We buy teaching equipment for the region's public technical colleges, by open tender. Their automation courses need a small benchtop three-axis linear stage gantry that moves a tool or camera over a workpiece.

1. Volume is 400 a year. The price aim is 1,900 euros each, without the control cabinet.
2. Travel is at least 100 mm front to back, 190 mm side to side and 100 mm vertically.
3. It carries 10 kg, with the load's centre up to 50 mm out from the tool face.
4. Speed is 100 mm/s empty. With the full load it is 80 mm/s level and 40 mm/s vertically.
5. Each axis positions within 0.1 mm.
6. Each axis runs about 20 km a year for five years, in a dry, clean room.
7. It works under an interlocked hood, 500 mm wide, 400 mm deep and 350 mm high inside. Nothing may touch the hood in any position, moving leads included.
8. It stands on a flat plate that the colleges drill for M4 screws from below. One person carries it: 12 kg at most.
9. Tools fit by four M4 screws on a 25 mm square. The middle of that square must come down to 65 mm above the plate or lower.
10. The colleges own the cabinets: 24 V, four two-phase stepper drivers of 2 A, no encoder inputs or brake outputs, and a stop contactor with free rest contacts. Spare motors have the NEMA 23 face: 38.1 mm pilot, holes on a 47.14 mm square.
11. At a stop or power cut the loaded tool may sink at 1 mm/s at most.
12. Students add switches along every axis without drilling.
13. Wearing parts must be standard sizes sold by several makers, and be exchanged with hand tools.

**Design reasoning**

**Tipping matters more than thrust**

Ten kilograms weigh 98.1 N, which is little for any screw. The trouble is where the weight hangs: 50 mm off the tool face, behind three stacked axes. Each guide therefore has to be sized for its moment.

**Two base axes under one beam**

A single base axis under the middle of the beam would be cheapest. The load's centre lies 172 mm behind the base guide blocks, which gives 98.1 N x 0.172 m = 16.9 N m, and the moving parts' own weight brings that to about 19 N m. A long block on a 12 mm miniature rail has a static moment of 36.3 N m, and good practice allows a third, 12.1 N m. One block fails. Two standard blocks in line would hold that, but the tool goes 117 mm off the middle, and there the load alone also tips them sideways with 11.4 N m. Together that takes 14 % + 22 % of their static ratings, more than a third. Two base modules, 336 mm apart, take about 9.7 N m each with the tool in the middle.

Each has its own motor, and both follow the same pulses. A cross shaft would keep them in step mechanically, but it needs extra bearings and gearing, and the cabinet has a fourth driver free.

The modules have no frame of their own. A 10 mm aluminium plate of 450 x 300 mm would add 3.6 kg and take the stage from 9.5 to 13.1 kg, over the limit. The college's plate does that job, through eight M4 slot nuts.

**A beam with two rails**

On the beam the load sits 158 mm behind the ball tracks and twists the guide about its own length: 15.5 N m from the load alone. On one rail, with tracks 10 mm apart, that is 1,550 N at the balls. Two profiles stacked on edge put two rails 40 mm apart, and the same moment becomes a couple of 390 N, against the 1,300 N that a standard block allows. Standard blocks are then enough on this axis.

**Screws, and a load that must not drop**

A belt on a 40 mm per turn pulley moves 0.2 mm for each full motor step, so the nearest step can be 0.1 mm off, which uses up the whole tolerance. A ball screw of 12 mm diameter and 4 mm lead moves 0.02 mm.

The lead also settles the sinking speed. There is no brake output, and a brake with its own supply works against the price. Instead the contactor's rest contacts short both phases of the vertical motor. The motor gives 0.93 N m at 2 A, so its constant is 0.93 / (1.41 x 2) = 0.33 N m/A, and with 1.32 ohm it brakes with 0.33² / 1.32 = 0.08 N m per rad/s. Load and slide, 101 N, drive the screw with 0.058 N m, which makes about 0.5 mm/s. A 10 mm lead would give nearly 3 mm/s.

Lifting the load takes 101 N x 0.004 m / (2π x 0.9) = 0.07 N m. The level axes need less: accelerating some 16 kg at 0.5 m/s² takes 8 N, plus friction. I rate each screw at 565 N, which takes 0.40 N m of the 0.93 that the motor holds at standstill. The slit coupling is good for 2 N m. No reducer is needed.

**Holding the screw endwise**

A bearing support near the motor holds the screw in both directions. An angular contact bearing (static 1.5 kN) and a thrust bearing (4.9 kN) sit on either side of its web, and a lock collar draws them together. On the vertical axis the weight goes to the thrust bearing. The bearing in the far end plate floats by 0.5 mm. Two dowels under each support pass the thrust into the profile.

**The block behind the tool**

The nut carries the weight on the screw's axis, 15 mm inside the tool face, so the vertical block sees 98.1 N x 0.065 m = 6.4 N m. A standard block allows 13.7 / 3 = 4.6 N m and loses; the long one allows 12.1. Its screws need room ahead of the nut, so the carriage is 63 mm long. That leaves 3.5 mm of overrun at each end of the 100 mm stroke.

**Getting the tool low**

The vertical module hangs to 12 mm above the plate, which brings the middle of the tool square down to 57 mm. Its foot can then meet the right base module's motor plate. Hanging it clear above that plate would raise the tool's lowest point to about 122 mm. I keep it low and give up part of the beam module's 250 mm stroke: 216 mm remain. An M4 stop screw halts the carriage with 1 mm between foot and motor plate.

**One section for all bars**

All five bars come from one 40 x 20 mm extrusion in 6063-T6, about 570 m a year. Its slots take nuts for the brackets, the college's plate and students' switches; 34 spare nuts lie in them. The rail seat is milled into a raised pad, which leaves a shoulder on each side.

Plates, supports and carriages are milled from 6061-T6, which needs no dies at 400 to 1,600 pieces a year. Motor plates, supports, motors and collars are the same on all four modules, which serves the price. Brackets are sawn from extruded angle, then milled. The chain trays are laser cut and bent from 1.5 mm steel, the chain arm from 2 mm.

**Leads that move**

The vertical motor's leads run over an arm into a 21-link drag chain on the beam, drop through a grommet, join the beam motor's leads and go through a 15-link chain to the base. A clip there takes any pull. Each motor ends in a keyed plug.

**Assembly and service**

Nuts go into the slots first, because the plates close them. The rail follows, then the screw with its carriage, bearings and support. The carriage is tightened to its block only when the screw lies in both bearings, so that it is not forced sideways. The right base module is bolted down last, where the beam has put it.

A motor comes off with four screws and a coupling clamp. Guides and screws mean opening the module, and on the base axes the beam comes off first.

**Check against the brief**

- Price: not costed. Quotes for 400 a year have to be set against the 1,900 euros before release. The shared section and pieces, the absence of a brake and the standard blocks on the beam serve it.
- Travel: met, 100 x 216 x 100 mm. Low down, a tool more than 45 mm wide meets the right motor plate sooner and loses some of the 216. The two motor plates stand 279 mm apart, so one wider than 89 mm misses the 190 asked; the buyer has to say whether such tools work that low.
- Load: met on the vertical guide and on the beam's two. Missed on the base guides near the ends of the beam: if the beam twists freely, the nearer block takes up to 85 %, about 16 N m against 12.1 allowed. Its static safety is still 2.2. Heavy overhung loads belong within about 40 mm of the middle until each base rail has two standard blocks, 40 mm apart. These turn the 16 N m into 400 N a block, plus 70 N of weight, where a third of their static 3.92 kN allows 1,300 N. All their screws have to pass ahead of the nut, so the base carriages become 100 mm long instead of 63, and the modules grow by 37 mm toward the back. The stage would then be about 397 mm deep in a hood of 400, so the chain loop has to come back first.
- Speed: to be tested. 100 mm/s is 1,500 rpm, where a 24 V supply leaves much less torque.
- Position: to be tested. The rolled C7 screws are the main error.
- Life: to be tested. The single base blocks, as drawn, come to some 570 km in the middle, but only about 120 km against the 100 asked if always worked at the right end; pairs last far longer. Full strokes bend the lower chain's leads some 500,000 times in 100 km, so their wire has to be chosen for that.
- Hood: met by the stage itself, 449 wide, 311 high and about 360 mm deep, coiled leads included, with the chain loop fully forward. A tool that reaches more than about 85 mm out from the tool face would touch the back. An evenly built load centred 50 mm out reaches 100 mm, and with it the hood is missed: the lower chain's loop must come back by more than 15 mm. With the beam fully forward that leaves the chain less than 30 mm ahead of its moving pin to turn down in, so its length and both its ends have to be worked out anew and tried.
- Mass: met, about 9.5 kg. Mounting by M4 from below: met.
- Tool square: met, down to 57 mm.
- Cabinet and motor face: met. A spare motor also needs a 6.35 mm shaft, to fit the coupling.
- Sinking: to be tested, about 0.5 mm/s. Missed with its plug pulled: the vertical axis can then run down, so the load comes off first. That plug must short both phases on the motor's side when pulled; one for 2 A has to be found. Its housing need not pass the chains, since the crimped contacts go through singly and snap in afterwards.
- Switches: met. On the base axes the spare nuts lie on the side away from the carriage's flag threads, so there the carriage itself trips the switch. On the beam the flag threads face up, and nuts for a switch slide into the open end of the upper bar's top slot.
- Wearing parts: met for motors, rails and blocks. Missed for screws, whose ends are machined to order, and for the bearings pressed onto them. The bearings' seats on the screws must become sliding fits. In the far end plate nothing would then keep the inner ring from turning on its seat, so a way to clamp it to the screw has to be worked out. Would the buyer accept screws that several makers machine to one drawing?

Two weak spots remain. If one base motor loses steps, the beam racks and nothing reports it. That stays open: each base carriage needs a switch of its own, so that the controller can compare the two, and the buyer has to say whether the cabinets have two inputs free. The screws are uncovered, which only a clean room and the hood make acceptable.

I have yet to draw the new plug, base guides, chain loop, bearing seats and base switches into the model that follows. All five hold up its release, and so do the quotes and the buyer's answers on the screws, wide tools and inputs.

design.py (build123d, millimetres) builds the pieces and their assembly, and ends with product, the parts list, where each made piece names the folder of its shop programs. Its other words: bodies: what moves as one, the first standing still; joins: how the copies of a body hold; joints: a tree, each at 0 in the pose drawn; loops: pins that close a linkage; couples: gears, screws, belts and cables; cables: drawn only; order: each copy with the way it comes from, and how far; show: about six seconds of the product at work; stands: false if it is held, hung or bolted down; mounted: what a wall, door or bench holds; carries: the load of its use; yearly: how many are made in a year; spec: the ratings, loads, sizes and flows of such a product; drives: what moves each axis; tools: tool points with their payload; unit: two parts of one bought reducer or screw. Part 1 of 2:

FILE: design.py
"""Three-axis gantry of four open ball screw modules: X (two, front to back), Y (the beam) and Z."""

import cmath
import math
from collections import namedtuple
from itertools import accumulate

from build123d import *


# ---------------------------------------------------------------- axes
SHORT_STROKE = 100  # X and Z
LONG_STROKE = 250  # of the Y module by itself
OVERRUN = 5  # at each end of a stroke
FOOT_GAP = 1  # Y's stop screw halts the Z module's foot this far beside the right motor plate
STOP_OVERRUN = 1  # from the end of Y's range to that screw
SCREW_HEIGHT = 48  # above the profile's underside
X_SET, Y_SET, Z_SET = 44, 146, 97  # how far each carriage stands from the end-plate end of its stroke
EDGE = 0.5  # chamfer on milled edges and bearing seats

# ---------------------------------------------------------------- screws: (thread, pitch), clearance hole, counterbore
M3, M3_HOLE, M3_SINK = (3, 0.5), 3.4, 6
M4, M4_HOLE, M4_SINK = (4, 0.7), 4.5, 7.5
SINK_DEPTH = 4.2  # for M4 socket heads
SOCKET_HEADS = {3: (5.5, 2.5), 4: (7, 3)}  # ISO 4762: head diameter, key
PAN_HEADS = {3: (5.6, 2.4), 4: (8, 3.1)}  # ISO 7045: head diameter, height
HEX_NUTS = {3: (5.5, 2.4), 4: (7, 3.2)}  # ISO 4032: across flats, height
SQUARE_NUT_W, SQUARE_NUT_T = 7, 3.2  # DIN 557 M4
SLOT_NUT_L, SLOT_NUT_W, SLOT_NUT_T = 14, 8, 3.5  # sprung, so that it stays where it is pushed to
LEAF_W, LEAF_T, LEAF_ROOT = 3.5, 0.3, 2.5  # its spring, and how far from the thread's axis that starts
STANDOFF_D, STANDOFF_L = 4.2, 3  # self-clinching M3, flush under the lower tray

# ---------------------------------------------------------------- dowels, ISO 8734 m6, half in each of two pieces
DOWEL_D, DOWEL_L, DOWEL_LEAD = 4, 10, 0.63
DOWEL_TIGHT, DOWEL_SLIP, DOWEL_DRILL = 3.98, 4.02, 3.8  # reamed for a press and for a slip fit; drilled before
DOWEL_DEPTH, DOWEL_ROOM = 5.5, 0.6  # of a blind hole; drilled that much deeper
SUPPORT_DOWELS = (4.5, 16.5)  # behind the support's inner face
BRACKET_DOWELS = (31, 27)  # in a base carriage: apart, and from its end
ADAPTER_DOWELS = (70, 90)  # apart, in the cross carriage and in the Z profile

# ---------------------------------------------------------------- profile
PROFILE_W, PROFILE_H, PROFILE_R = 40, 20, 0.8
SLOT_PITCH = 20
SLOT_MOUTH, SLOT_W, SLOT_LIP, SLOT_ROOM, SLOT_DEPTH = 4.5, 8.4, 1.4, 5.3, 7.2  # takes M4 nuts
SLOT_CORNER = 0.45  # thickens the diagonal webs
PROFILE_WALL = 1.4
RAIL_WALL = 4.5  # under the rail, for its screws' threads
PORT_D, PORT_DEPTH = 3.3, 15  # screw ports, tapped M4 at both ends; the slots' floors leave 0.8 of wall
CORNER_HOLE = 3
PAD_W, PAD_H = 14.6, 1  # the rail's seat is milled into this pad, which leaves a shoulder on each side
RAIL_SEAT_W, PAD_SHORT_OF = 12.03, 3  # the pad ends PAD_SHORT_OF before the support
GUIDE_GAP = 0.5  # at each end of the beam's upper profile, between the Y module's plates
CENTRE_LINE = 0.3  # vee along the underside

# ---------------------------------------------------------------- plates and support
END_W, END_T, END_R = 42, 9, 2
TOOL_GAP = 1.5  # the carriage's face stands this far above end plate and support
STOP_OFF, STOP_L, STOP_THREAD = 16, 40, 6.5  # Y's stop screw: below the ball screw, its length, its hole's depth
MOTOR_PLATE_W, MOTOR_PLATE_T = 57, 8
SHAFT_HOLE = 14
PILOT_SEAT_D, PILOT_SEAT_DEPTH = 38.2, 2  # NEMA 23 pilot
SUPPORT_T, SUPPORT_R = 9, 3
FOOT_L, FOOT_H, FOOT_SCREW = 12, 8, 5  # the foot's screws stand FOOT_SCREW behind the upright
DRIVE_BAY = 52  # from the support's inner face to the motor's flange

# ---------------------------------------------------------------- the screws' bearings
# The support holds the screw both ways: the lock collar draws an angular contact bearing and a thrust bearing against the two sides of its web.
# The deep groove bearing in the end plate floats.
BEARING_BORE, BEARING_D, BEARING_W = 8, 22, 7  # 608 and 708
SEAT_D, JOURNAL_D = 22.01, 8.009  # H7, where the outer rings slide, and m5, pressed
INNER_RING_D, RING_GAP = 12.5, 0.25
LIP_HOLE = 18
ANGULAR_BALL, ANGULAR_BALLS, ANGULAR_CIRCLE = 4, 8, 15
END_FLOAT = 0.5  # between the end bearing and its lip
WEB_HOLE, WEB_RELIEF = 9, 0.4  # the relief clears the inner ring
THRUST_D, THRUST_H, THRUST_BORE = 16, 5, 8.2  # F8-16M; the bore is its housing washer's
THRUST_WASHER, THRUST_BALL, THRUST_BALLS = 1.6, 2.4, 10
WASHER_SEAT_D = 7.98  # the shaft washer slides on it

# ---------------------------------------------------------------- carriages
CARRIAGE_L, CARRIAGE_W, CARRIAGE_H = 60, 40, 30
SCREW_WAY = 15
LONG_CARRIAGE_L = 63  # on X and Z: room for a long guide block's screws ahead of the nut
NUT_SEAT_DEPTH = 27.5  # bored like a bearing seat, it centres the nut
TOOL_SQUARE, TOOL_ROW, TOOL_DEPTH = 25, 20, 10  # tool face: 4 x M4, first row TOOL_ROW from the end
FLAG_AT, FLAG_PITCH, FLAG_DEPTH = 31, 10, 6  # 2 x M3 in one side, for a switch flag
BLOCK_SINK = 3.1  # depth of the counterbores for the guide block's screws
NUT_THREAD = 9.2
TAP_ROOM = 1.6  # pitches of drilled hole under a blind thread

# ---------------------------------------------------------------- ball screw 12 x 4, C7
SCREW_D, LEAD = 12, 4
GROOVE_R, BALL_CIRCLE = 1.25, 12.5
COLLAR_THREAD, THREAD_UNDER = (8, 0.75), 0.5  # the thread starts THREAD_UNDER inside the thrust bearing
SHAFT_D, DRIVE_END_L = 6.35, 9.5  # the motor's shaft and the screw's drive end
NUT_D, NUT_L = 21.98, 35  # 22 g6
FLANGE_D, FLANGE_T, FLANGE_CIRCLE = 40, 8, 32
FLANGE_ANGLES = (0, 45, 135, 180, 225, 315)
COLLAR_D, COLLAR_L, COLLAR_FLATS = 15, 6, 13
COLLAR_SET_AT = COLLAR_L / 2

# ---------------------------------------------------------------- slit coupling
COUPLING_D, COUPLING_L, COUPLING_GAP = 20, 22, 0.5  # the gap lies between it and the collar
CLAMP_AT, CLAMP_OFFSET, CLAMP_SEAT = 4, 6.5, 2.5
SLIT_W, SLIT_PITCH, SLIT_COUNT, SLIT_WEB = 0.6, 1.5, 5, 5
COUPLING_RELIEF = 7  # the bore under the slits, which flex clear of both shafts' ends

# ---------------------------------------------------------------- guide, miniature size 12
RAIL_W, RAIL_H, RAIL_WAIST, RAIL_PITCH, RAIL_SINK = 12, 8, 10, 25, 4.5
RAIL_START, RAIL_SHORT_OF = 1, 6  # gaps to the end plate and to the support
BLOCK_W, BLOCK_TOP, BLOCK_GAP, BLOCK_PLAY = 27, 13, 3, 0.05
BLOCK_CAP, BLOCK_SEAL = 4.5, 2
BLOCK_ACROSS, BLOCK_THREAD = 20, 3.5  # between its holes; their depth
Block = namedtuple("Block", "steel along at")  # length of its steel, its holes' pitch along the rail, its middle from the carriage's end
STANDARD_BLOCK = Block(21.7, 15, 21.5)
LONG_BLOCK = Block(32.4, 20, 23)  # under the X and Z carriages, which the overhung load tips

# ---------------------------------------------------------------- stepper motor, NEMA 23
MOTOR_W, MOTOR_L, MOTOR_HOLES, MOTOR_HOLE = 56.4, 56, 47.14, 5.2
MOTOR_FLANGE, MOTOR_FRONT, MOTOR_REAR = 5, 11, 12
MOTOR_FLAT, MOTOR_NOTCH_R, MOTOR_CORNER_R = 37, 5, 3.5
PILOT_D, PILOT_H, SHAFT_L, SHAFT_FLAT = 38.1, 1.6, 21, 0.5
REAR_HOLE = 8.5
ROTOR_D, AIR_GAP, MAGNET_D, MAGNET_T = 34, 0.2, 29, 3
POLES, POLE_W, SHOE_W, SHOE_T, YOKE_D = 8, 6, 11.5, 1.5, 48
COIL_W, COIL_IN, COIL_OUT, COIL_END = 13, 19, 22.7, 3
CAP_ROOM_D, CAP_WALL = 47.4, 3.5
MOTOR_BEARING_D, MOTOR_BEARING_W = 19, 6
MOTOR_BEARINGS_AT = (-7, -54)
TIE_GRID, TIE_D, TIE_HEAD, TIE_L = (51, 31), 3, 5, 55.5  # the ties' tips show in the rear cap
TIE_SINK = 6.2  # their counterbores notch the flange's edge
GROMMET_W, GROMMET_PROUD, GROMMET_HOLE, LEADS_AT = 11, 1, 4.6, -48
WIRE_D = 1.5
PLUG_W, PLUG_L, PLUG_LATCH = 7, 14, 2.5  # square four-way housing, which passes through the chains
PLUG_PITCH, PLUG_WAY, PLUG_WAY_DEPTH = 3, 2.2, 5

# ---------------------------------------------------------------- brackets and adapter
BRACKET_H, BRACKET_BASE, BRACKET_T, BRACKET_LEDGE = 70, 8, 7, 4
BRACKET_W = CARRIAGE_W - 1  # its sawn side stays clear of the Y module's motor plate
RIB_W, RIB_TOP, RIB_ROOT_R = 5, 1, 3  # the rib stands RIB_TOP proud at its top, and fills the ledge at its foot
BRACKET_ROWS = (25, 45, 65)
ADAPTER_L, ADAPTER_T, ADAPTER_ROWS = 126, 8, 108
Z_HANG = 106  # from the beam's middle down to the Z module's lower end

# ---------------------------------------------------------------- trays and arm
SHEET_T, BEND_R = 1.5, 1.5  # the trays
ARM_T, ARM_BEND_R = 2, 2
CORNER_R = 1.5  # on the corners of the blanks
TRAY_W, TRAY_BACK, TRAY_LIP, TRAY_SCREW = 31, 18.5, 7, 9.5  # the screws stand TRAY_SCREW above its underside
UPPER_TRAY_L, UPPER_TRAY_SCREWS = 401, (40, 188, 336)  # from its right end
LOWER_TRAY_L, LOWER_TRAY_SCREWS = 196, (30, 166)  # from its front end
SHEET_HOLE = 4
SPARE_HOLES = (5, 13)
DROP_HOLE, DROP_OFF = 8, 9  # the leads pass through the upper tray's floor, DROP_OFF from the beam
DROP_SLOT = 3  # from that hole to the tray's end, so that the leads are laid in with their plug on
DROP_BORE, DROP_RIM, DROP_RIM_T = 5, 12, 1.8  # the grommet in that hole
CLIP_AT = 186  # the leads' clip from the lower tray's front end
CLIP_BORE, CLIP_W, CLIP_T, CLIP_SCREW, CLIP_END = 4.8, 9.5, 1.25, 8.5, 13  # screw and legs' end from the bore
ARM_W, ARM_REACH, ARM_LEG = 34, 100, 60
ARM_SCREWS = (6, 20.5)  # above the leg's end

# ---------------------------------------------------------------- drag chain 10 x 15
LINK_PITCH, LINK_H, LINK_W, LINK_INSIDE = 20, 15, 22, 15
LINK_PIN, LINK_PLAY, LINK_BEND = 4.5, 0.2, 45
LINK_HORN, KNUCKLE_R = 3, 5.5  # where the outer wall starts beside a pin; the inner cheek
BAR_T, OUTER_BAR, INNER_BAR = 2, 11, 8
FITTING_L, FITTING_FLOOR, FITTING_TIP = 22, 2.5, 7
FITTING_SCREWS, FITTING_PITCH, FITTING_HOLE = 16, 8, 4.5  # from the pin; across; diameter
CHAIN_OFF = 16.5  # a chain's middle from the profile that carries its tray
UPPER_FIXED_X, UPPER_RISE = -168, 122
LOWER_FIXED_Y, LOWER_MOVING_OFF = 152, 37  # the moving pin stands LOWER_MOVING_OFF before the beam
# Slope of each link from the fixed end on. The two marked None close the chain.
UPPER_SLOPES = (0, 0, 0, 0, 1.5, 2.5, 3.5, 6, 8.5, 10.5, 10.5, 11, 21, None, None, 112.5, 123, 138.5, 157.5, 173, 179)
LOWER_SLOPES = (0, 0, 3, 7, 9, 9, 12, 31, 59.5, 72.5, 80.5, 103, None, None, 179)

# ---------------------------------------------------------------- sizes that follow
MODULE_H = SCREW_HEIGHT + CARRIAGE_H / 2
END_H = MODULE_H - TOOL_GAP  # end plate and support
COLLAR_AT = SUPPORT_T + THRUST_H  # behind the support's inner face
NUT_END = CARRIAGE_L + FLANGE_T + M4[0]  # carriage, flange and screw heads
SPAN = LONG_STROKE + NUT_END + 2 * OVERRUN + DRIVE_BAY - MOTOR_PLATE_T - CARRIAGE_W  # between the X screws
BEAM_END = (SPAN + CARRIAGE_W) / 2
BEAM_Y = END_T + OVERRUN + X_SET + BRACKET_LEDGE + BRACKET_T  # the beam's front face
BEAM_Z = MODULE_H + BRACKET_ROWS[0] - SLOT_PITCH / 2 + PROFILE_W  # where its two profiles meet
TOOL_MID = TOOL_ROW + TOOL_SQUARE / 2
Z_X = BEAM_END - OVERRUN - Y_SET - TOOL_MID
Y_STOP = (SPAN - MOTOR_PLATE_W - END_W) / 2 - FOOT_GAP - Z_X  # how far the Z module can go to the right, wherever X and Z stand
STOP_REACH = OVERRUN + Y_SET - Y_STOP  # of the stop screw's head from the end plate
LONG_SHIFT = (LONG_CARRIAGE_L - CARRIAGE_L) / 2  # of a long carriage's stroke, for equal overrun at both ends
X_FRONT, Z_DOWN = X_SET + LONG_SHIFT, Z_SET + LONG_SHIFT  # how far X can go forward, and Z down
Z_Y = BEAM_Y + MODULE_H + ADAPTER_T
UPPER_TRAY_Z = BEAM_Z + (PROFILE_W + SLOT_PITCH) / 2 - TRAY_SCREW  # undersides
LOWER_TRAY_Z = PROFILE_H / 2 - TRAY_SCREW
UPPER_PIN_Z = UPPER_TRAY_Z + SHEET_T + LINK_H / 2
LOWER_PIN_Z = LOWER_TRAY_Z + SHEET_T + LINK_H / 2
ARM_Z = UPPER_PIN_Z + UPPER_RISE + LINK_H / 2 + ARM_T  # top face
UPPER_CHAIN_Y = BEAM_Y - CHAIN_OFF
LOWER_CHAIN_X = -BEAM_END - CHAIN_OFF

LOW = (Align.CENTER, Align.CENTER, Align.MIN)
HIGH = (Align.CENTER, Align.CENTER, Align.MAX)
FROM_END = (Align.CENTER, Align.MIN, Align.MIN)
SIDES = (-1, 1)
SLOTS = [s * SLOT_PITCH / 2 for s in SIDES]
PORTS = [(x, PROFILE_H / 2) for x in SLOTS]
MOTOR_SCREWS = [(a * MOTOR_HOLES / 2, b * MOTOR_HOLES / 2) for a in SIDES for b in SIDES]
FLANGE_SCREWS = [(FLANGE_CIRCLE / 2 * math.cos(math.radians(a)), FLANGE_CIRCLE / 2 * math.sin(math.radians(a))) for a in FLANGE_ANGLES]
ONE_RAIL, TWO_RAILS = (0,), (0, -PROFILE_W)  # where the rails lie under a carriage
BRACKET_SCREWS = [(x, z) for x in SLOTS for z in BRACKET_ROWS]
ADAPTER_TO_PROFILE = [(x, s * ADAPTER_ROWS / 2) for x in SLOTS for s in SIDES]
ADAPTER_TO_CARRIAGE = [(a * TOOL_SQUARE / 2, b * (PROFILE_W + TOOL_SQUARE) / 2) for a in SIDES for b in SIDES]
FITTING_ACROSS = [s * FITTING_PITCH / 2 for s in SIDES]
CORNER_IN = PROFILE_WALL + CORNER_HOLE / 2
PLATE_DOWELS = [(s * (PROFILE_W / 2 - CORNER_IN), PROFILE_H - CORNER_IN) for s in SIDES]  # in the corner holes on the rail's side
BRACKET_TO_CARRIAGE = [(s * BRACKET_DOWELS[0] / 2, BRACKET_DOWELS[1]) for s in SIDES]
BEAM_DOWEL = (0, BRACKET_LEDGE + BRACKET_T, BRACKET_ROWS[0] + SLOT_PITCH / 2)  # in a bracket, behind its rib
CARRIAGE_SIDE_DOWELS, PROFILE_SIDE_DOWELS = ([s * apart / 2 for s in SIDES] for apart in ADAPTER_DOWELS)  # along the adapter
# In a profile's underside, from its end. The base profiles have those of Z, for the user's plate.
UNDER_DOWELS = {SHORT_STROKE: [Z_HANG - END_T + y for y in PROFILE_SIDE_DOWELS], LONG_STROKE: [CARRIAGE_W / 2, CARRIAGE_W / 2 + SPAN]}

Carriage = namedtuple("Carriage", "piece length rails block dowels")
LIFT_CARRIAGE = Carriage("Carriage", LONG_CARRIAGE_L, ONE_RAIL, LONG_BLOCK, [])
BASE_CARRIAGE = Carriage("Base carriage", LONG_CARRIAGE_L, ONE_RAIL, LONG_BLOCK, BRACKET_TO_CARRIAGE)
CROSS_CARRIAGE = Carriage("Cross carriage", CARRIAGE_L, TWO_RAILS, STANDARD_BLOCK, [(x - PROFILE_W / 2, TOOL_MID) for x in CARRIAGE_SIDE_DOWELS])


def thread_length(stroke):
    return stroke + NUT_END + 2 * OVERRUN


def profile_length(stroke):
    return thread_length(stroke) + DRIVE_BAY - MOTOR_PLATE_T


def rail_length(stroke):
    return thread_length(stroke) - RAIL_START - RAIL_SHORT_OF


def rail_holes(stroke):
    """From the profile's end-plate end."""
    return [RAIL_START + RAIL_PITCH * (k + 0.5) for k in range(rail_length(stroke) // RAIL_PITCH)]


def tool_holes(rails):
    return [(x, TOOL_ROW + k * TOOL_SQUARE) for x in (min(rails) - TOOL_SQUARE / 2, TOOL_SQUARE / 2) for k in (0, 1)]


def block_screws(block):
    return [(a * BLOCK_ACROSS / 2, b * block.along / 2) for a in SIDES for b in SIDES]


def block_holes(block, rails):
    return [(rail + x, block.at + y) for rail in rails for x, y in block_screws(block)]


def facing(direction, *points):
    """Places on a face that looks in that direction."""
    return [Location(Plane(point, z_dir=direction)) for point in points]


def blind_thread(thread, depth):
    """The room of a blind tapped hole, downward from the origin."""
    d, pitch = thread
    with BuildPart() as hole:
        Cylinder(d / 2, depth, align=HIGH)
        Cylinder((d - pitch) / 2, depth + TAP_ROOM * pitch, align=HIGH)
    return hole.part


def dowel_hole(diameter):
    """The room of a blind reamed hole, downward from the origin."""
    with BuildPart() as hole:
        Cylinder(diameter / 2, DOWEL_DEPTH, align=HIGH)
        Cylinder(DOWEL_DRILL / 2, DOWEL_DEPTH + DOWEL_ROOM, align=HIGH)
    return hole.part


# ================================================================ made pieces
# Module pieces lie with y along the screw toward the motor and z from the profile toward the carriage.


def profile_section():
    mouth, wide, corner = SLOT_MOUTH / 2, SLOT_W / 2, SLOT_CORNER
    flank = [(mouth, 0), (mouth, SLOT_LIP), (wide, SLOT_LIP), (wide, SLOT_ROOM - corner), (wide - corner, SLOT_ROOM),
             (mouth, SLOT_ROOM), (mouth, SLOT_DEPTH - corner), (mouth - corner, SLOT_DEPTH)]
    neck, belly = SLOT_PITCH / 2 - wide - PROFILE_WALL, SLOT_DEPTH
    mid, shoulder = PROFILE_H / 2, SLOT_ROOM - PROFILE_WALL / 2
    void = [(neck, PROFILE_WALL), (neck, mid - shoulder), (belly, mid - shoulder + belly - neck),
            (belly, mid + shoulder - belly + neck), (neck, mid + shoulder), (neck, PROFILE_H - RAIL_WALL)]
    with BuildSketch() as section:
        with Locations((0, mid)):
            RectangleRounded(PROFILE_W, PROFILE_H, PROFILE_R)
            with GridLocations(PROFILE_W - 2 * CORNER_IN, PROFILE_H - 2 * CORNER_IN, 2, 2):
                Circle(CORNER_HOLE / 2, mode=Mode.SUBTRACT)
        with Locations((0, PROFILE_H)):
            Rectangle(PAD_W, PAD_H, align=(Align.CENTER, Align.MIN))
        mouths = [Location((x, 0)) for x in SLOTS] + [Location((x, PROFILE_H), 180) for x in SLOTS] + [Location((s * PROFILE_W / 2, mid), s * 90) for s in SIDES]
        with Locations(*mouths):
            Polygon(*flank, *[(-u, v) for u, v in reversed(flank)], align=None, mode=Mode.SUBTRACT)
        Polygon(*void, *[(-u, v) for u, v in reversed(void)], align=None, mode=Mode.SUBTRACT)
        Polygon((-CENTRE_LINE, 0), (CENTRE_LINE, 0), (0, CENTRE_LINE), align=None, mode=Mode.SUBTRACT)
        with Locations(*PORTS):
            Circle(PORT_D / 2, mode=Mode.SUBTRACT)
    return section.sketch


def railed_profile(stroke, gap=0):
    """With the rail's seat and its holes. It is shorter than the module's length by gap at each end."""
    length = profile_length(stroke)
    with BuildPart() as bar:
        with BuildSketch(Plane.XZ.offset(-gap)):
            add(profile_section())
        extrude(amount=2 * gap - length)
        with Locations((0, 0, PROFILE_H)):
            Box(RAIL_SEAT_W, length, PAD_H, align=FROM_END, mode=Mode.SUBTRACT)
        with Locations(*[(0, y, PROFILE_H) for y in rail_holes(stroke)]):
            Hole(M3[0] / 2, RAIL_WALL + 1)
    return bar.part


def profile(stroke):
    """Both ends are faced, and dowels locate all that carries the screw."""
    length, support = profile_length(stroke), thread_length(stroke)
    ends = lambda spots: [*facing((0, -1, 0), *[(x, 0, z) for x, z in spots]), *facing((0, 1, 0), *[(x, length, z) for x, z in spots])]
    with BuildPart() as bar:
        add(railed_profile(stroke))
        with Locations((0, support - PAD_SHORT_OF, PROFILE_H)):
            Box(PROFILE_W, length, PAD_H, align=FROM_END, mode=Mode.SUBTRACT)
        with Locations(*ends(PORTS)):
            Cylinder(M4[0] / 2, PORT_DEPTH, align=HIGH, mode=Mode.SUBTRACT)
        with Locations(*ends(PLATE_DOWELS), *[(0, support + y, PROFILE_H) for y in SUPPORT_DOWELS], *facing((0, 0, -1), *[(0, y, 0) for y in UNDER_DOWELS[stroke]])):
            Hole(DOWEL_SLIP / 2, DOWEL_DEPTH)
    return bar.part


def make_short_profile():
    return profile(SHORT_STROKE)


def make_long_profile():
    return profile(LONG_STROKE)


def make_guide_profile():
    return railed_profile(LONG_STROKE, GUIDE_GAP)


def upright_outline(width, height, radius):
    """Square at the foot, rounded at the top."""
    with BuildSketch() as outline:
        Rectangle(width, height, align=(Align.CENTER, Align.MIN))
        fillet(outline.vertices().group_by(Axis.Y)[-1], radius)
    return outline.sketch


def bearing_seat(depth, relief_depth):
    """The room of a 608 or 708 bearing with its lead-in and the relief inside its shoulder, downward from the origin."""
    r = SEAT_D / 2
    with BuildPart() as seat:
        with BuildSketch(Plane.XZ):
            Polygon((0, 0), (0, -relief_depth), (LIP_HOLE / 2, -relief_depth), (LIP_HOLE / 2, -depth), (r, -depth), (r, -EDGE), (r + EDGE, 0), align=None)
        revolve(axis=Axis.Z)
    return seat.part


def make_end_plate():
    with BuildPart() as plate:
        with BuildSketch(Plane.XZ):
            add(upright_outline(END_W, END_H, END_R))
        extrude(amount=-END_T)
        chamfer(plate.edges().group_by(Axis.Y)[0] + plate.edges().group_by(Axis.Y)[-1], EDGE)
        with Locations(*facing((0, 1, 0), (0, END_T, SCREW_HEIGHT))):
            add(bearing_seat(BEARING_W + END_FLOAT, END_T), mode=Mode.SUBTRACT)
        with Locations(*facing((0, -1, 0), *[(x, 0, z) for x, z in PORTS])):
            CounterBoreHole(M4_HOLE / 2, M4_SINK / 2, SINK_DEPTH)
        with Locations(*facing((0, 1, 0), *[(x, END_T, z) for x, z in PLATE_DOWELS])):
            add(dowel_hole(DOWEL_TIGHT), mode=Mode.SUBTRACT)
    return plate.part


def make_cross_end_plate():
    """The Y module's end plate also carries the stop screw."""
    with BuildPart() as plate:
        add(make_end_plate())
        with Locations(*facing((0, 1, 0), (STOP_OFF, END_T, SCREW_HEIGHT))):
            add(blind_thread(M4, STOP_THREAD), mode=Mode.SUBTRACT)
    return plate.part


def make_motor_plate():
    """The motor's face lies on y = 0."""
    with BuildPart() as plate:
        with BuildSketch(Plane.XZ):
            add(upright_outline(MOTOR_PLATE_W, SCREW_HEIGHT + MOTOR_PLATE_W / 2, END_R))
        extrude(amount=MOTOR_PLATE_T)
        chamfer(plate.edges().group_by(Axis.Y)[0] + plate.edges().group_by(Axis.Y)[-1], EDGE)
        with Locations(*facing((0, 1, 0), (0, 0, SCREW_HEIGHT))):
            CounterBoreHole(SHAFT_HOLE / 2, PILOT_SEAT_D / 2, PILOT_SEAT_DEPTH)
        chamfer([e for e in plate.edges().filter_by(GeomType.CIRCLE).group_by(Axis.Y)[-1] if e.radius > SHAFT_HOLE], EDGE)
        with Locations(*facing((0, 1, 0), *[(x, 0, SCREW_HEIGHT + z) for x, z in MOTOR_SCREWS])):  # NEMA 23
            Hole(M4[0] / 2)
        with Locations(*facing((0, 1, 0), *[(x, 0, z) for x, z in PORTS])):
            CounterBoreHole(M4_HOLE / 2, M4_SINK / 2, SINK_DEPTH)
        with Locations(*facing((0, -1, 0), *[(x, -MOTOR_PLATE_T, z) for x, z in PLATE_DOWELS])):
            add(dowel_hole(DOWEL_TIGHT), mode=Mode.SUBTRACT)
    return plate.part


def make_bearing_support():
    """Stands on z = 0, with the face toward the carriage on y = 0."""
    with BuildPart() as support:
        with BuildSketch(Plane.XZ):
            add(upright_outline(PROFILE_W, END_H - PROFILE_H, SUPPORT_R))
        extrude(amount=-SUPPORT_T)
        chamfer(support.edges().group_by(Axis.Y)[0], EDGE)
        with Locations((0, SUPPORT_T, 0)):
            Box(PROFILE_W, FOOT_L, FOOT_H, align=FROM_END)
        with Locations(*facing((0, -1, 0), (0, 0, SCREW_HEIGHT - PROFILE_H))):
            add(bearing_seat(BEARING_W, BEARING_W + WEB_RELIEF), mode=Mode.SUBTRACT)
            Hole(WEB_HOLE / 2)
        with Locations(*[(x, SUPPORT_T + FOOT_SCREW, FOOT_H) for x in SLOTS]):
            CounterBoreHole(M4_HOLE / 2, M4_SINK / 2, SINK_DEPTH)
        with Locations(*facing((0, 0, -1), *[(0, y, 0) for y in SUPPORT_DOWELS])):
            add(dowel_hole(DOWEL_TIGHT), mode=Mode.SUBTRACT)
    return support.part


def carriage(kind):
    """The origin lies on the screw's axis, in the end away from the nut's flange."""
    length, rails = kind.length, kind.rails
    left, top = min(rails) - CARRIAGE_W / 2, CARRIAGE_H / 2
    with BuildPart() as block:
        with BuildSketch() as outline:
            with Locations((left, 0)):
                Rectangle(CARRIAGE_W * len(rails), length, align=Align.MIN)
            chamfer(outline.vertices(), EDGE)
        extrude(amount=top, both=True)
        chamfer(block.edges().group_by(Axis.Z)[0] + block.edges().group_by(Axis.Z)[-1], EDGE)
        with Locations(*facing((0, 1, 0), *[(x, length, 0) for x in rails])):
            Hole(SCREW_WAY / 2)
        with Locations(*facing((0, 1, 0), (0, length, 0))):
            CounterSinkHole(SEAT_D / 2, SEAT_D / 2 + EDGE, NUT_SEAT_DEPTH, 90)
        with Locations(*facing((0, 1, 0), *[(x, length, z) for x, z in FLANGE_SCREWS])):
            add(blind_thread(M4, NUT_THREAD), mode=Mode.SUBTRACT)
        with Locations(*[(x, y, top) for x, y in block_holes(kind.block, rails)]):
            CounterBoreHole(M3_HOLE / 2, M3_SINK / 2, BLOCK_SINK)
        with Locations(*[(x, y, top) for x, y in tool_holes(rails)]):
            add(blind_thread(M4, TOOL_DEPTH), mode=Mode.SUBTRACT)
        with Locations(*facing((-1, 0, 0), *[(left, FLAG_AT, s * FLAG_PITCH / 2) for s in SIDES])):
            add(blind_thread(M3, FLAG_DEPTH), mode=Mode.SUBTRACT)
        for x, y in kind.dowels:
            with Locations((x, y, top)):
                add(dowel_hole(DOWEL_TIGHT), mode=Mode.SUBTRACT)
    return block.part


def make_carriage():
    return carriage(LIFT_CARRIAGE)


def make_base_carriage():
    return carriage(BASE_CARRIAGE)


def make_cross_carriage():
    return carriage(CROSS_CARRIAGE)


def make_lock_collar():
    """The face that bears on the thrust bearing lies on z = 0."""
    r = COLLAR_D / 2
    with BuildPart() as collar:
        Cylinder(r, COLLAR_L, align=LOW)
        chamfer(collar.edges().filter_by(GeomType.CIRCLE), EDGE)
        Box(COLLAR_FLATS, 2 * COLLAR_D, COLLAR_L, align=LOW, mode=Mode.INTERSECT)
        Hole(COLLAR_THREAD[0] / 2)
        with Locations(*facing((0, -1, 0), (0, -r, COLLAR_SET_AT))):
            Hole(M3[0] / 2, r)
    return collar.part


def make_beam_bracket():
    """Stands on z = 0 and covers the carriage; the beam lies against the upright's back."""
    with BuildPart() as bracket:
        Box(BRACKET_W, CARRIAGE_L, BRACKET_BASE, align=FROM_END)
        with Locations((0, BRACKET_LEDGE, 0)):
            Box(BRACKET_W, BRACKET_T, BRACKET_H, align=FROM_END)
        with BuildSketch(Plane.XZ) as web:  # the rib, with its roots rounded into the ledge
            Rectangle(BRACKET_W, BRACKET_BASE, align=(Align.CENTER, Align.MIN))
            Rectangle(RIB_W, BRACKET_H, align=(Align.CENTER, Align.MIN))
            fillet([v for v in web.vertices() if abs(v.X) < RIB_W and 0 < v.Y < BRACKET_H], RIB_ROOT_R)
        extrude(amount=-BRACKET_LEDGE)
        with BuildSketch(Plane.YZ):
            Polygon((0, BRACKET_BASE + RIB_ROOT_R), (BRACKET_LEDGE - RIB_TOP, BRACKET_H), (0, BRACKET_H), align=None)
        extrude(amount=RIB_W, both=True, mode=Mode.SUBTRACT)
        with Locations(*facing((0, -1, 0), *[(x, BRACKET_LEDGE, z) for x, z in BRACKET_SCREWS])):
            CounterBoreHole(M4_HOLE / 2, M4_SINK / 2, SINK_DEPTH, BRACKET_T)
        with Locations(*[(x, y, BRACKET_BASE) for x, y in tool_holes(ONE_RAIL)]):
            CounterBoreHole(M4_HOLE / 2, M4_SINK / 2, SINK_DEPTH)
        with Locations(*[(x, y, BRACKET_BASE) for x, y in BRACKET_TO_CARRIAGE]):
            Hole(DOWEL_SLIP / 2)
        with Locations(*facing((0, 1, 0), BEAM_DOWEL)):
            Hole(DOWEL_TIGHT / 2, DOWEL_DEPTH)
    return bracket.part


def make_z_adapter():
    """The cross carriage lies on z = 0, the Z profile on top."""
    with BuildPart() as plate:
        Box(PROFILE_W, ADAPTER_L, ADAPTER_T, align=LOW)
        chamfer(plate.edges().group_by(Axis.Z)[0] + plate.edges().group_by(Axis.Z)[-1], EDGE)
        with Locations(*[(x, y, ADAPTER_T) for x, y in ADAPTER_TO_CARRIAGE]):
            CounterBoreHole(M4_HOLE / 2, M4_SINK / 2, SINK_DEPTH)
        with Locations(*facing((0, 0, -1), *[(x, y, 0) for x, y in ADAPTER_TO_PROFILE])):
            CounterBoreHole(M4_HOLE / 2, M4_SINK / 2, SINK_DEPTH)
        with Locations(*[(0, y, ADAPTER_T) for y in PROFILE_SIDE_DOWELS]):
            add(dowel_hole(DOWEL_TIGHT), mode=Mode.SUBTRACT)
        with Locations(*facing((0, 0, -1), *[(0, y, 0) for y in CARRIAGE_SIDE_DOWELS])):
            add(dowel_hole(DOWEL_SLIP), mode=Mode.SUBTRACT)
    return plate.part


# Holes in the sheet pieces' flat faces, (x, y, diameter). A tray lies along -x, with its back wall on y = 0.
UPPER_TRAY_HOLES = (
    [(UPPER_FIXED_X - FITTING_SCREWS - BEAM_END, a - CHAIN_OFF, SHEET_HOLE) for a in FITTING_ACROSS]
    + [(LOWER_CHAIN_X + a - BEAM_END, FITTING_SCREWS - LOWER_MOVING_OFF, SHEET_HOLE) for a in FITTING_ACROSS]
    + [(-x, FITTING_SCREWS - LOWER_MOVING_OFF, SHEET_HOLE) for x in SPARE_HOLES]
)
DROP_AT = (LOWER_CHAIN_X - BEAM_END, -DROP_OFF)
CLIP_OFF = CHAIN_OFF + FITTING_PITCH / 2
LOWER_TRAY_HOLES = [(END_T - LOWER_FIXED_Y - FITTING_SCREWS, a - CHAIN_OFF, STANDOFF_D) for a in FITTING_ACROSS] + [(-CLIP_AT, -CLIP_OFF, STANDOFF_D)]
ARM_HOLES = [(FITTING_L - FITTING_SCREWS, UPPER_CHAIN_Y - Z_Y + a, SHEET_HOLE) for a in FITTING_ACROSS]
ARM_SLOT = FITTING_L - SLOT_PITCH / 2  # the Z profile's left slot from the arm's left edge


def tray(length, screws, holes):
    with BuildPart() as channel:
        with BuildSketch(Plane.YZ) as section:
            Rectangle(TRAY_W, TRAY_BACK, align=(Align.MAX, Align.MIN))
            fillet(section.vertices().group_by(Axis.Y)[0], BEND_R + SHEET_T)
            with Locations((-SHEET_T, SHEET_T)):
                RectangleRounded(TRAY_W - 2 * SHEET_T, 2 * TRAY_BACK, BEND_R, align=(Align.MAX, Align.MIN), mode=Mode.SUBTRACT)
            with Locations((-TRAY_W, TRAY_LIP)):
                Rectangle(TRAY_W, TRAY_BACK, align=(Align.CENTER, Align.MIN), mode=Mode.SUBTRACT)
        extrude(amount=-length)
        fillet(channel.edges().filter_by(Axis.Y).filter_by_position(Axis.Z, TRAY_LIP - EDGE, TRAY_BACK + EDGE), CORNER_R)
        with Locations(*facing((0, 1, 0), *[(-x, 0, TRAY_SCREW) for x in screws])):
            Hole(M4_HOLE / 2, SHEET_T)
        for x, y, d in holes:
            with Locations((x, y, SHEET_T)):
                Hole(d / 2, SHEET_T)
    return channel.part


def make_upper_tray():
    with BuildPart() as channel:
        add(tray(UPPER_TRAY_L, UPPER_TRAY_SCREWS, UPPER_TRAY_HOLES))
        with BuildSketch():
            with Locations(DROP_AT):
                Circle(DROP_HOLE / 2)
                Rectangle(TRAY_W, DROP_SLOT, align=(Align.MAX, Align.CENTER))
        extrude(amount=SHEET_T, mode=Mode.SUBTRACT)
    return channel.part


def make_lower_tray():
    return tray(LOWER_TRAY_L, LOWER_TRAY_SCREWS, LOWER_TRAY_HOLES)


def make_chain_arm():
    """The top face lies on z = 0, the leg's back on y = 0 and the left edge on x = 0."""
    with BuildPart() as arm:
        with BuildSketch(Plane.YZ) as section:
            Rectangle(ARM_REACH, ARM_LEG, align=Align.MAX)
            fillet(section.vertices().sort_by_distance((0, 0, 0))[0], ARM_BEND_R + ARM_T)
            with Locations((-ARM_T, -ARM_T)):
                RectangleRounded(2 * ARM_REACH, 2 * ARM_LEG, ARM_BEND_R, align=Align.MAX, mode=Mode.SUBTRACT)
        extrude(amount=ARM_W)
        fillet(arm.edges().filter_by(Axis.Z).group_by(Axis.Y)[0] + arm.edges().filter_by(Axis.Y).group_by(Axis.Z)[0], CORNER_R)
        with Locations(*facing((0, 1, 0), *[(ARM_SLOT, 0, z - ARM_LEG) for z in ARM_SCREWS])):
            Hole(M4_HOLE / 2, ARM_T)
        for x, y, d in ARM_HOLES:
            with Locations((x, y, 0)):
                Hole(d / 2, ARM_T)
    return arm.part


# ================================================================ bought units


def ball_screw(stroke):
    """Along z; the thread starts on z = 0 and the drive end lies beyond its other end."""
    length = thread_length(stroke)
    with BuildPart() as groove:
        with BuildSketch(Plane.XZ):
            with Locations((BALL_CIRCLE / 2, 0)):
                Circle(GROOVE_R)
        sweep(path=Edge.make_helix(LEAD, LEAD, BALL_CIRCLE / 2), is_frenet=True)
    with BuildPart() as ends:
        with Locations((0, 0, -END_T)):
            Cylinder(JOURNAL_D / 2, END_T, align=LOW)
        with Locations((0, 0, length)):
            Cylinder(JOURNAL_D / 2, BEARING_W, align=LOW)
            Cylinder(WASHER_SEAT_D / 2, COLLAR_AT + COLLAR_L, align=LOW)
            Cylinder(SHAFT_D / 2, COLLAR_AT + COLLAR_L + DRIVE_END_L, align=LOW)
        rims = ends.edges().filter_by(GeomType.CIRCLE).group_by(Axis.Z)
        chamfer([rims[k].sort_by(SortBy.RADIUS)[-1] for k in (0, -2, -1)], EDGE)
    with BuildPart() as screw:
        Cylinder(SCREW_D / 2, length, align=LOW, rotation=(0, 0, 90))
        with Locations(*[(0, 0, LEAD * k) for k in range(-1, length // LEAD + 1)]):
            add(groove.part, mode=Mode.SUBTRACT)
        add(ends.part)
    return screw.part


def make_short_screw():
    return ball_screw(SHORT_STROKE)


def make_long_screw():
    return ball_screw(LONG_STROKE)


def make_ball_nut():
    """The flange seats on z = 0, and the body lies below."""
    with BuildPart() as nut:
        Cylinder(FLANGE_D / 2, FLANGE_T, align=LOW)
        Box(FLANGE_D, CARRIAGE_H, FLANGE_T, align=LOW, mode=Mode.INTERSECT)
        with Locations((0, 0, FLANGE_T - NUT_L)):
            Cylinder(NUT_D / 2, NUT_L - FLANGE_T, align=LOW)
        chamfer(nut.edges().group_by(Axis.Z)[0], EDGE)
        Hole(SCREW_D / 2 + 0.1)
        with Locations((0, 0, FLANGE_T), (0, 0, FLANGE_T - NUT_L)):  # seats of the wipers
            Cylinder(SCREW_D / 2 + 2.5, 2, mode=Mode.SUBTRACT)
        with Locations(*FLANGE_SCREWS):
            Hole(M4_HOLE / 2)
        with Locations(*facing((0, -1, 0), (0, -CARRIAGE_H / 2, FLANGE_T / 2))):  # grease hole
            Hole(2, 5)
    return nut.part


def make_inner_ring():
    with BuildPart() as ring:
        Cylinder(INNER_RING_D / 2, BEARING_W, align=LOW)
        Hole(BEARING_BORE / 2)
    return ring.part


def make_outer_ring():
    with BuildPart() as ring:
        Cylinder(BEARING_D / 2, BEARING_W, align=LOW)
        Hole(INNER_RING_D / 2 + RING_GAP)
        with Locations((0, 0, 0), (0, 0, BEARING_W)):  # the shields lie a little deep
            Cylinder(BEARING_D / 2 - 1.4, 0.6, mode=Mode.SUBTRACT)
    return ring.part


def make_angular_inner_ring():
    """With its balls."""
    with BuildPart() as ring:
        add(make_inner_ring())
        with Locations((0, 0, BEARING_W / 2)):
            with PolarLocations(ANGULAR_CIRCLE / 2, ANGULAR_BALLS):
                Sphere(ANGULAR_BALL / 2)
    return ring.part


def make_angular_outer_ring():
    """Its high shoulder lies toward the support's web; the track is drawn alike on both sides"""
    with BuildPart() as ring:
        add(make_outer_ring())
        with Locations((0, 0, BEARING_W / 2)):
            Torus(ANGULAR_CIRCLE / 2, ANGULAR_BALL / 2 + 0.02, mode=Mode.SUBTRACT)
    return ring.part


def thrust_washer(bore):
    """Its back lies on z = 0."""
    with BuildPart() as washer:
        Cylinder(THRUST_D / 2, THRUST_WASHER, align=LOW)
        Hole(bore / 2)
        with Locations((0, 0, THRUST_H / 2)):  # the balls' groove
            Torus((BEARING_BORE + THRUST_D) / 4, THRUST_BALL / 2 + 0.02, mode=Mode.SUBTRACT)
    return washer.part


def make_housing_washer():
    return thrust_washer(THRUST_BORE)


def make_shaft_washer():
    return thrust_washer(BEARING_BORE)


def make_thrust_balls():
    """In their cage, whose middle lies on z = 0."""
    with BuildPart() as balls:
        Cylinder(THRUST_D / 2, THRUST_BALL / 3)
        Hole(THRUST_BORE / 2)
        with PolarLocations((BEARING_BORE + THRUST_D) / 4, THRUST_BALLS):
            Sphere(THRUST_BALL / 2)
    return balls.part


CLAMP_SCREWS = [(CLAMP_OFFSET, -CLAMP_SEAT, z) for z in (CLAMP_AT, COUPLING_L - CLAMP_AT)]


def make_coupling():
    hub = (COUPLING_L - SLIT_PITCH * (SLIT_COUNT - 1)) / 2
    with BuildPart() as coupling:
        Cylinder(COUPLING_D / 2, COUPLING_L, align=LOW)
        chamfer(coupling.edges().filter_by(GeomType.CIRCLE), EDGE)
        Hole(SHAFT_D / 2)
        with Locations((0, 0, COUPLING_L / 2)):
            Cylinder(COUPLING_RELIEF / 2, COUPLING_L - 2 * hub + SLIT_W, mode=Mode.SUBTRACT)
        for k in range(SLIT_COUNT):  # cut from either side in turn, so that it flexes
            with Locations(((-1) ** k * SLIT_WEB, 0, hub + k * SLIT_PITCH)):
                Box(COUPLING_D, COUPLING_D, SLIT_W, mode=Mode.SUBTRACT)
        with Locations((COUPLING_D / 2, 0, 0), (COUPLING_D / 2, 0, COUPLING_L)):  # the hubs' clamping slits
            Box(COUPLING_D, SLIT_W, 2 * hub, mode=Mode.SUBTRACT)
        with Locations(*facing((0, -1, 0), *CLAMP_SCREWS)):
            Cylinder(M3_SINK / 2, COUPLING_D, align=LOW, mode=Mode.SUBTRACT)
            Hole(M3_HOLE / 2, CLAMP_SEAT)
            Hole(M3[0] / 2, COUPLING_D)
    return coupling.part


def rail_section(play=0):
    wide, waist, high = RAIL_W / 2 + play, RAIL_WAIST / 2 + play, RAIL_H + play
    flank = [(wide, 0), (wide, high - 3.6), (waist, high - 2.8), (waist, high - 2), (wide, high - 1.2), (wide, high - 0.4), (wide - 0.4, high)]
    with BuildSketch() as section:
        Polygon(*flank, *[(-x, z) for x, z in reversed(flank)], align=None)
    return section.sketch


def rail(stroke):
    """Lies on z = 0, from y = 0 on."""
    with BuildPart() as bar:
        with BuildSketch(Plane.XZ):
            add(rail_section())
        extrude(amount=-rail_length(stroke))
        with Locations(*[(0, y - RAIL_START, RAIL_H) for y in rail_holes(stroke)]):
            CounterBoreHole(3.5 / 2, M3_SINK / 2, RAIL_SINK)
    return bar.part


def make_short_rail():
    return rail(SHORT_STROKE)


def make_long_rail():
    return rail(LONG_STROKE)


def block_section(under):
    """The guide block astride its rail, smaller by under at the sides and the top."""
    with BuildSketch() as section:
        with Locations((0, BLOCK_GAP)):
            Rectangle(BLOCK_W - 2 * under, BLOCK_TOP - BLOCK_GAP - under, align=(Align.CENTER, Align.MIN))
        add(rail_section(BLOCK_PLAY), mode=Mode.SUBTRACT)
    return section.sketch


def guide_block(kind):
    with BuildPart() as block:
        with BuildSketch(Plane.XZ):
            add(block_section(0))
        extrude(amount=kind.steel / 2, both=True)
        with Locations(*[(x, y, BLOCK_TOP) for x, y in block_screws(kind)]):
            add(blind_thread(M3, BLOCK_THREAD), mode=Mode.SUBTRACT)
    return block.part


def block_ends(start, thickness):
    with BuildPart() as pair:
        with BuildSketch(Plane.XZ.offset(start)):
            add(block_section(0.3))
        extrude(amount=thickness)
        mirror(about=Plane.XZ)
    return pair.part


def make_guide_block():
    return guide_block(STANDARD_BLOCK)


def make_block_caps():
    return block_ends(STANDARD_BLOCK.steel / 2, BLOCK_CAP)


def make_block_seals():
    return block_ends(STANDARD_BLOCK.steel / 2 + BLOCK_CAP, BLOCK_SEAL)


def make_long_block():
    return guide_block(LONG_BLOCK)


def make_long_block_caps():
    return block_ends(LONG_BLOCK.steel / 2, BLOCK_CAP)


def make_long_block_seals():
    return block_ends(LONG_BLOCK.steel / 2 + BLOCK_CAP, BLOCK_SEAL)


# The motor's flange lies on z = 0, its shaft points to +z, and its leads leave toward -y.
STACK_END = MOTOR_REAR - MOTOR_L


def motor_outline():
    """The square with its corners notched for the mounting screws."""
    with BuildSketch() as outline:
        Rectangle(MOTOR_W, MOTOR_FLAT)
        Rectangle(MOTOR_FLAT, MOTOR_W)
        fillet([v for v in outline.vertices() if max(abs(v.X), abs(v.Y)) < MOTOR_W / 2 - 1], MOTOR_NOTCH_R)
        fillet([v for v in outline.vertices() if max(abs(v.X), abs(v.Y)) > MOTOR_W / 2 - 1], MOTOR_CORNER_R / 2)
    return outline.sketch

def grommet_outline():
    with BuildSketch() as outline:
        with Locations((0, LEADS_AT)):
            Circle(GROMMET_W / 2)
            Rectangle(GROMMET_W, STACK_END - LEADS_AT, align=(Align.CENTER, Align.MIN))
        with Locations((0, STACK_END)):
            Rectangle(GROMMET_W, GROMMET_W, align=(Align.CENTER, Align.MIN), mode=Mode.SUBTRACT)
    return outline.sketch


def make_motor_ties():
    with BuildPart() as ties:
        with GridLocations(*TIE_GRID, 2, 2):
            with Locations((0, 0, -TIE_L)):
                Cylinder(TIE_D / 2, TIE_L - TIE_D, align=LOW)
            with Locations((0, 0, -TIE_D)):
                Cylinder(TIE_HEAD / 2, TIE_D - EDGE, align=LOW)
    return ties.part


def make_motor_front_cap():
    with BuildPart() as cap:
        with BuildSketch():
            RectangleRounded(MOTOR_W, MOTOR_W, MOTOR_CORNER_R)
        extrude(amount=-MOTOR_FLANGE)
        with BuildSketch():
            add(motor_outline())
        extrude(amount=-MOTOR_FRONT)
        Cylinder(PILOT_D / 2, PILOT_H, align=LOW)
        with Locations(*facing((0, 0, -1), (0, 0, -MOTOR_FRONT))):
            Hole(CAP_ROOM_D / 2, MOTOR_FRONT + MOTOR_BEARINGS_AT[0])
            Hole(MOTOR_BEARING_D / 2, MOTOR_FRONT + MOTOR_BEARINGS_AT[0] + MOTOR_BEARING_W)
        Hole(REAR_HOLE / 2)
        with Locations(*MOTOR_SCREWS):
            Hole(MOTOR_HOLE / 2, MOTOR_FLANGE)
        with GridLocations(*TIE_GRID, 2, 2):
            CounterBoreHole(TIE_D / 2, TIE_SINK / 2, TIE_D)
    return cap.part


def make_motor_stator():
    with BuildPart() as stack:
        with BuildSketch(Plane.XY.offset(STACK_END)):
            add(motor_outline())
            Circle(YOKE_D / 2, mode=Mode.SUBTRACT)
            with PolarLocations(ROTOR_D / 2 - SHOE_T, POLES):
                Rectangle((YOKE_D - ROTOR_D) / 2 + 2 * SHOE_T, POLE_W, align=(Align.MIN, Align.CENTER))
                Rectangle(2 * SHOE_T, SHOE_W, align=(Align.MIN, Align.CENTER))
            Circle(ROTOR_D / 2 + AIR_GAP, mode=Mode.SUBTRACT)
            with GridLocations(*TIE_GRID, 2, 2):
                Circle(TIE_D / 2, mode=Mode.SUBTRACT)
        extrude(amount=-STACK_END - MOTOR_FRONT)
    return stack.part


def make_motor_winding():
    """A coil on each pole, and the ring that connects them to the leads."""
    stack, middle = -STACK_END - MOTOR_FRONT, (STACK_END - MOTOR_FRONT) / 2
    with BuildPart() as winding:
        with PolarLocations((COIL_IN + COIL_OUT) / 2, POLES):
            with Locations((0, 0, middle)):
                Box(COIL_OUT - COIL_IN, COIL_W, stack + 2 * COIL_END)
                Box(COIL_OUT - COIL_IN, POLE_W, stack, mode=Mode.SUBTRACT)
        with BuildSketch(Plane.XY.offset(STACK_END - COIL_END)):
            Circle(COIL_OUT - 1)
            Circle(COIL_IN - 1, mode=Mode.SUBTRACT)
        extrude(amount=-COIL_END)
    return winding.part


def make_motor_rear_cap():
    with BuildPart() as cap:
        with BuildSketch(Plane.XY.offset(-MOTOR_L)):
            add(motor_outline())
        extrude(amount=MOTOR_REAR)
        chamfer(cap.edges().group_by(Axis.Z)[0], EDGE)
        with Locations((0, 0, STACK_END)):
            Hole(CAP_ROOM_D / 2, MOTOR_REAR - CAP_WALL)
        with Locations((0, 0, -MOTOR_L)):
            Cylinder(MOTOR_BEARING_D / 2 + CAP_WALL, MOTOR_L + MOTOR_BEARINGS_AT[1] + MOTOR_BEARING_W, align=LOW)
        with Locations((0, 0, STACK_END)):
            CounterBoreHole(REAR_HOLE / 2, MOTOR_BEARING_D / 2, STACK_END - MOTOR_BEARINGS_AT[1])
            with GridLocations(*TIE_GRID, 2, 2):
                Hole(TIE_D / 2)
        with BuildSketch(Plane.XZ.offset(COIL_OUT)):
            add(grommet_outline())
        extrude(amount=GROMMET_W, mode=Mode.SUBTRACT)
    return cap.part


def make_motor_grommet():
    with BuildPart() as grommet:
        with BuildSketch(Plane.XZ.offset(YOKE_D / 2)):
            add(grommet_outline())
            with Locations((0, LEADS_AT)):
                Circle(GROMMET_HOLE / 2, mode=Mode.SUBTRACT)
        extrude(amount=(MOTOR_W - YOKE_D) / 2 + GROMMET_PROUD)
    return grommet.part


def make_motor_bearings():
    with BuildPart() as pair:
        with Locations(*[(0, 0, z) for z in MOTOR_BEARINGS_AT]):
            Cylinder(MOTOR_BEARING_D / 2, MOTOR_BEARING_W, align=LOW)
        Hole(SHAFT_D / 2 + 0.02)
    return pair.part


def make_motor_rotor():
    front, rear = MOTOR_BEARINGS_AT[0], MOTOR_BEARINGS_AT[1] + MOTOR_BEARING_W
    middle, cup = (STACK_END - MOTOR_FRONT) / 2, (-STACK_END - MOTOR_FRONT - MAGNET_T) / 2
    with BuildPart() as rotor:
        with Locations((0, 0, MOTOR_BEARINGS_AT[1])):
            Cylinder(SHAFT_D / 2, SHAFT_L - MOTOR_BEARINGS_AT[1], align=LOW)
        chamfer(rotor.edges().filter_by(GeomType.CIRCLE), EDGE)
        with Locations((0, 0, (front + rear) / 2)):  # shoulders for the bearings
            Cylinder(REAR_HOLE / 2, front - rear - 0.1)
        with Locations((0, 0, middle)):
            Cylinder(MAGNET_D / 2, MAGNET_T)
        with Locations(*[(0, 0, middle + s * (cup + MAGNET_T) / 2) for s in SIDES]):
            Cylinder(ROTOR_D / 2, cup)
        with Locations((0, SHAFT_D / 2 - SHAFT_FLAT, SHAFT_L - 15)):
            Box(SHAFT_D, SHAFT_D, SHAFT_L, align=FROM_END, mode=Mode.SUBTRACT)
    return rotor.part


def make_plug():
    """Lies on z = 0; the leads enter at y = 0, and the latch on top keys it."""
    with BuildPart() as plug:
        Box(PLUG_W, PLUG_L, PLUG_W, align=FROM_END)
        with Locations((0, PLUG_LATCH, PLUG_W)):
            Box(PLUG_PITCH, PLUG_L - PLUG_LATCH, PLUG_LATCH, align=FROM_END)
        with Locations(*facing((0, -1, 0), (0, 0, PLUG_W / 2)), *facing((0, 1, 0), (0, PLUG_L, PLUG_W / 2))):
            with GridLocations(PLUG_PITCH, PLUG_PITCH, 2, 2):
                Box(PLUG_WAY, PLUG_WAY, PLUG_WAY_DEPTH, align=HIGH, mode=Mode.SUBTRACT)
    return plug.part


# A chain piece lies along x with its pins along y, and bends toward +z. Each side is an inner and an outer cheek.
CHEEK_R = LINK_H / 2
CHEEK_T = (LINK_W - LINK_INSIDE) / 4


def swept(radius, way, start):
    """What a neighbour's cheek and wall take, from straight to fully bent. way: 1 if it lies toward +x, -1 toward -x."""
    wall = (Align.MIN if way > 0 else Align.MAX, Align.CENTER)
    with BuildSketch() as room:
        Circle(radius + LINK_PLAY)
        with Locations((-way * start, 0)):
            Rectangle(LINK_H, 2 * LINK_H, align=wall)
        Rectangle(LINK_H, LINK_H + LINK_PLAY, rotation=way * LINK_BEND, align=wall)
    return room.sketch


def chain_piece(side, pin=None, eye=None, bars=()):
    """side: its outline from the side. pin, eye: x of the pivots that it has. bars: (x, z, length, thickness) across it."""
    inner, parting = LINK_INSIDE / 2, LINK_INSIDE / 2 + CHEEK_T
    with BuildPart() as piece:
        with BuildSketch(Plane.XZ):
            add(side)
        extrude(amount=LINK_W / 2)
        Box(4 * LINK_PITCH, LINK_INSIDE, 2 * LINK_H, mode=Mode.SUBTRACT)
        for x, z, length, thickness in bars:
            with Locations((x, 0, z)):
                Box(length, inner, thickness, align=(Align.CENTER, Align.MAX, Align.CENTER))
        if pin is not None:
            with BuildSketch(Plane.XZ.offset(parting - LINK_PLAY / 2)):
                with Locations((pin, 0)):
                    add(swept(CHEEK_R, -1, LINK_HORN))
                    Circle(LINK_PIN / 2, mode=Mode.SUBTRACT)
            extrude(amount=LINK_W, mode=Mode.SUBTRACT)
            with BuildSketch(Plane.XZ):
                with Locations((pin, 0)):
                    Rectangle(LINK_H, 2 * LINK_H, align=(Align.MAX, Align.CENTER))
                    Circle(KNUCKLE_R, mode=Mode.SUBTRACT)
            extrude(amount=LINK_W, mode=Mode.SUBTRACT)
        if eye is not None:  # the square face stops it bending backward, the sloped face sets the least radius
            with BuildSketch(Plane.XZ.offset(inner - LINK_PLAY)):
                with Locations((eye, 0)):
                    add(swept(KNUCKLE_R, 1, LINK_PLAY / 2))
            extrude(amount=CHEEK_T + 1.5 * LINK_PLAY, mode=Mode.SUBTRACT)
            with Locations(*facing((0, 1, 0), (eye, 0, 0))):
                Hole((LINK_PIN + LINK_PLAY) / 2)
        mirror(about=Plane.XZ)
    return piece.part


def make_chain_link():
    with BuildSketch() as side:
        with Locations((LINK_PITCH / 2, 0)):
            SlotCenterToCenter(LINK_PITCH, LINK_H)
    bars = [(LINK_PITCH / 2, s * (LINK_H - BAR_T) / 2, length, BAR_T) for s, length in zip(SIDES, (OUTER_BAR, INNER_BAR))]
    return chain_piece(side.sketch, pin=0, eye=LINK_PITCH, bars=bars)


def chain_fitting(way):
    """Its pivot lies at the origin. way: -1 at the fixed end, which has the eyes; 1 at the moving end, which has the pins."""
    with BuildSketch() as side:
        Circle(CHEEK_R)
        corners = [(0, -CHEEK_R), (FITTING_L, -CHEEK_R), (FITTING_L, FITTING_TIP - CHEEK_R), (FITTING_L - FITTING_TIP, CHEEK_R), (0, CHEEK_R)]
        Polygon(*[(way * x, z) for x, z in corners][::way], align=None)
    floor = (way * (FITTING_L + CHEEK_R) / 2, FITTING_FLOOR / 2 - CHEEK_R, FITTING_L - CHEEK_R, FITTING_FLOOR)
    with BuildPart() as fitting:
        add(chain_piece(side.sketch, pin=0 if way > 0 else None, eye=0 if way < 0 else None, bars=[floor]))
        with Locations(*[(way * FITTING_SCREWS, y, FITTING_FLOOR - CHEEK_R) for y in FITTING_ACROSS]):
            Hole(FITTING_HOLE / 2, FITTING_FLOOR)
    return fitting.part


def make_fixed_fitting():
    return chain_fitting(-1)


def make_moving_fitting():
    return chain_fitting(1)


# ================================================================ standard parts


def socket_screw(d, length):
    head, key = SOCKET_HEADS[d]
    with BuildPart() as screw:
        Cylinder(head / 2, d, align=LOW)
        chamfer(screw.edges().sort_by(Axis.Z)[-1], d / 10)
        with Locations((0, 0, -length)):
            Cylinder(d / 2, length, align=LOW)
        with BuildSketch(Plane.XY.offset(d)):
            RegularPolygon(key / 2, 6, major_radius=False)
        extrude(amount=-0.55 * d, mode=Mode.SUBTRACT)
    return screw.part
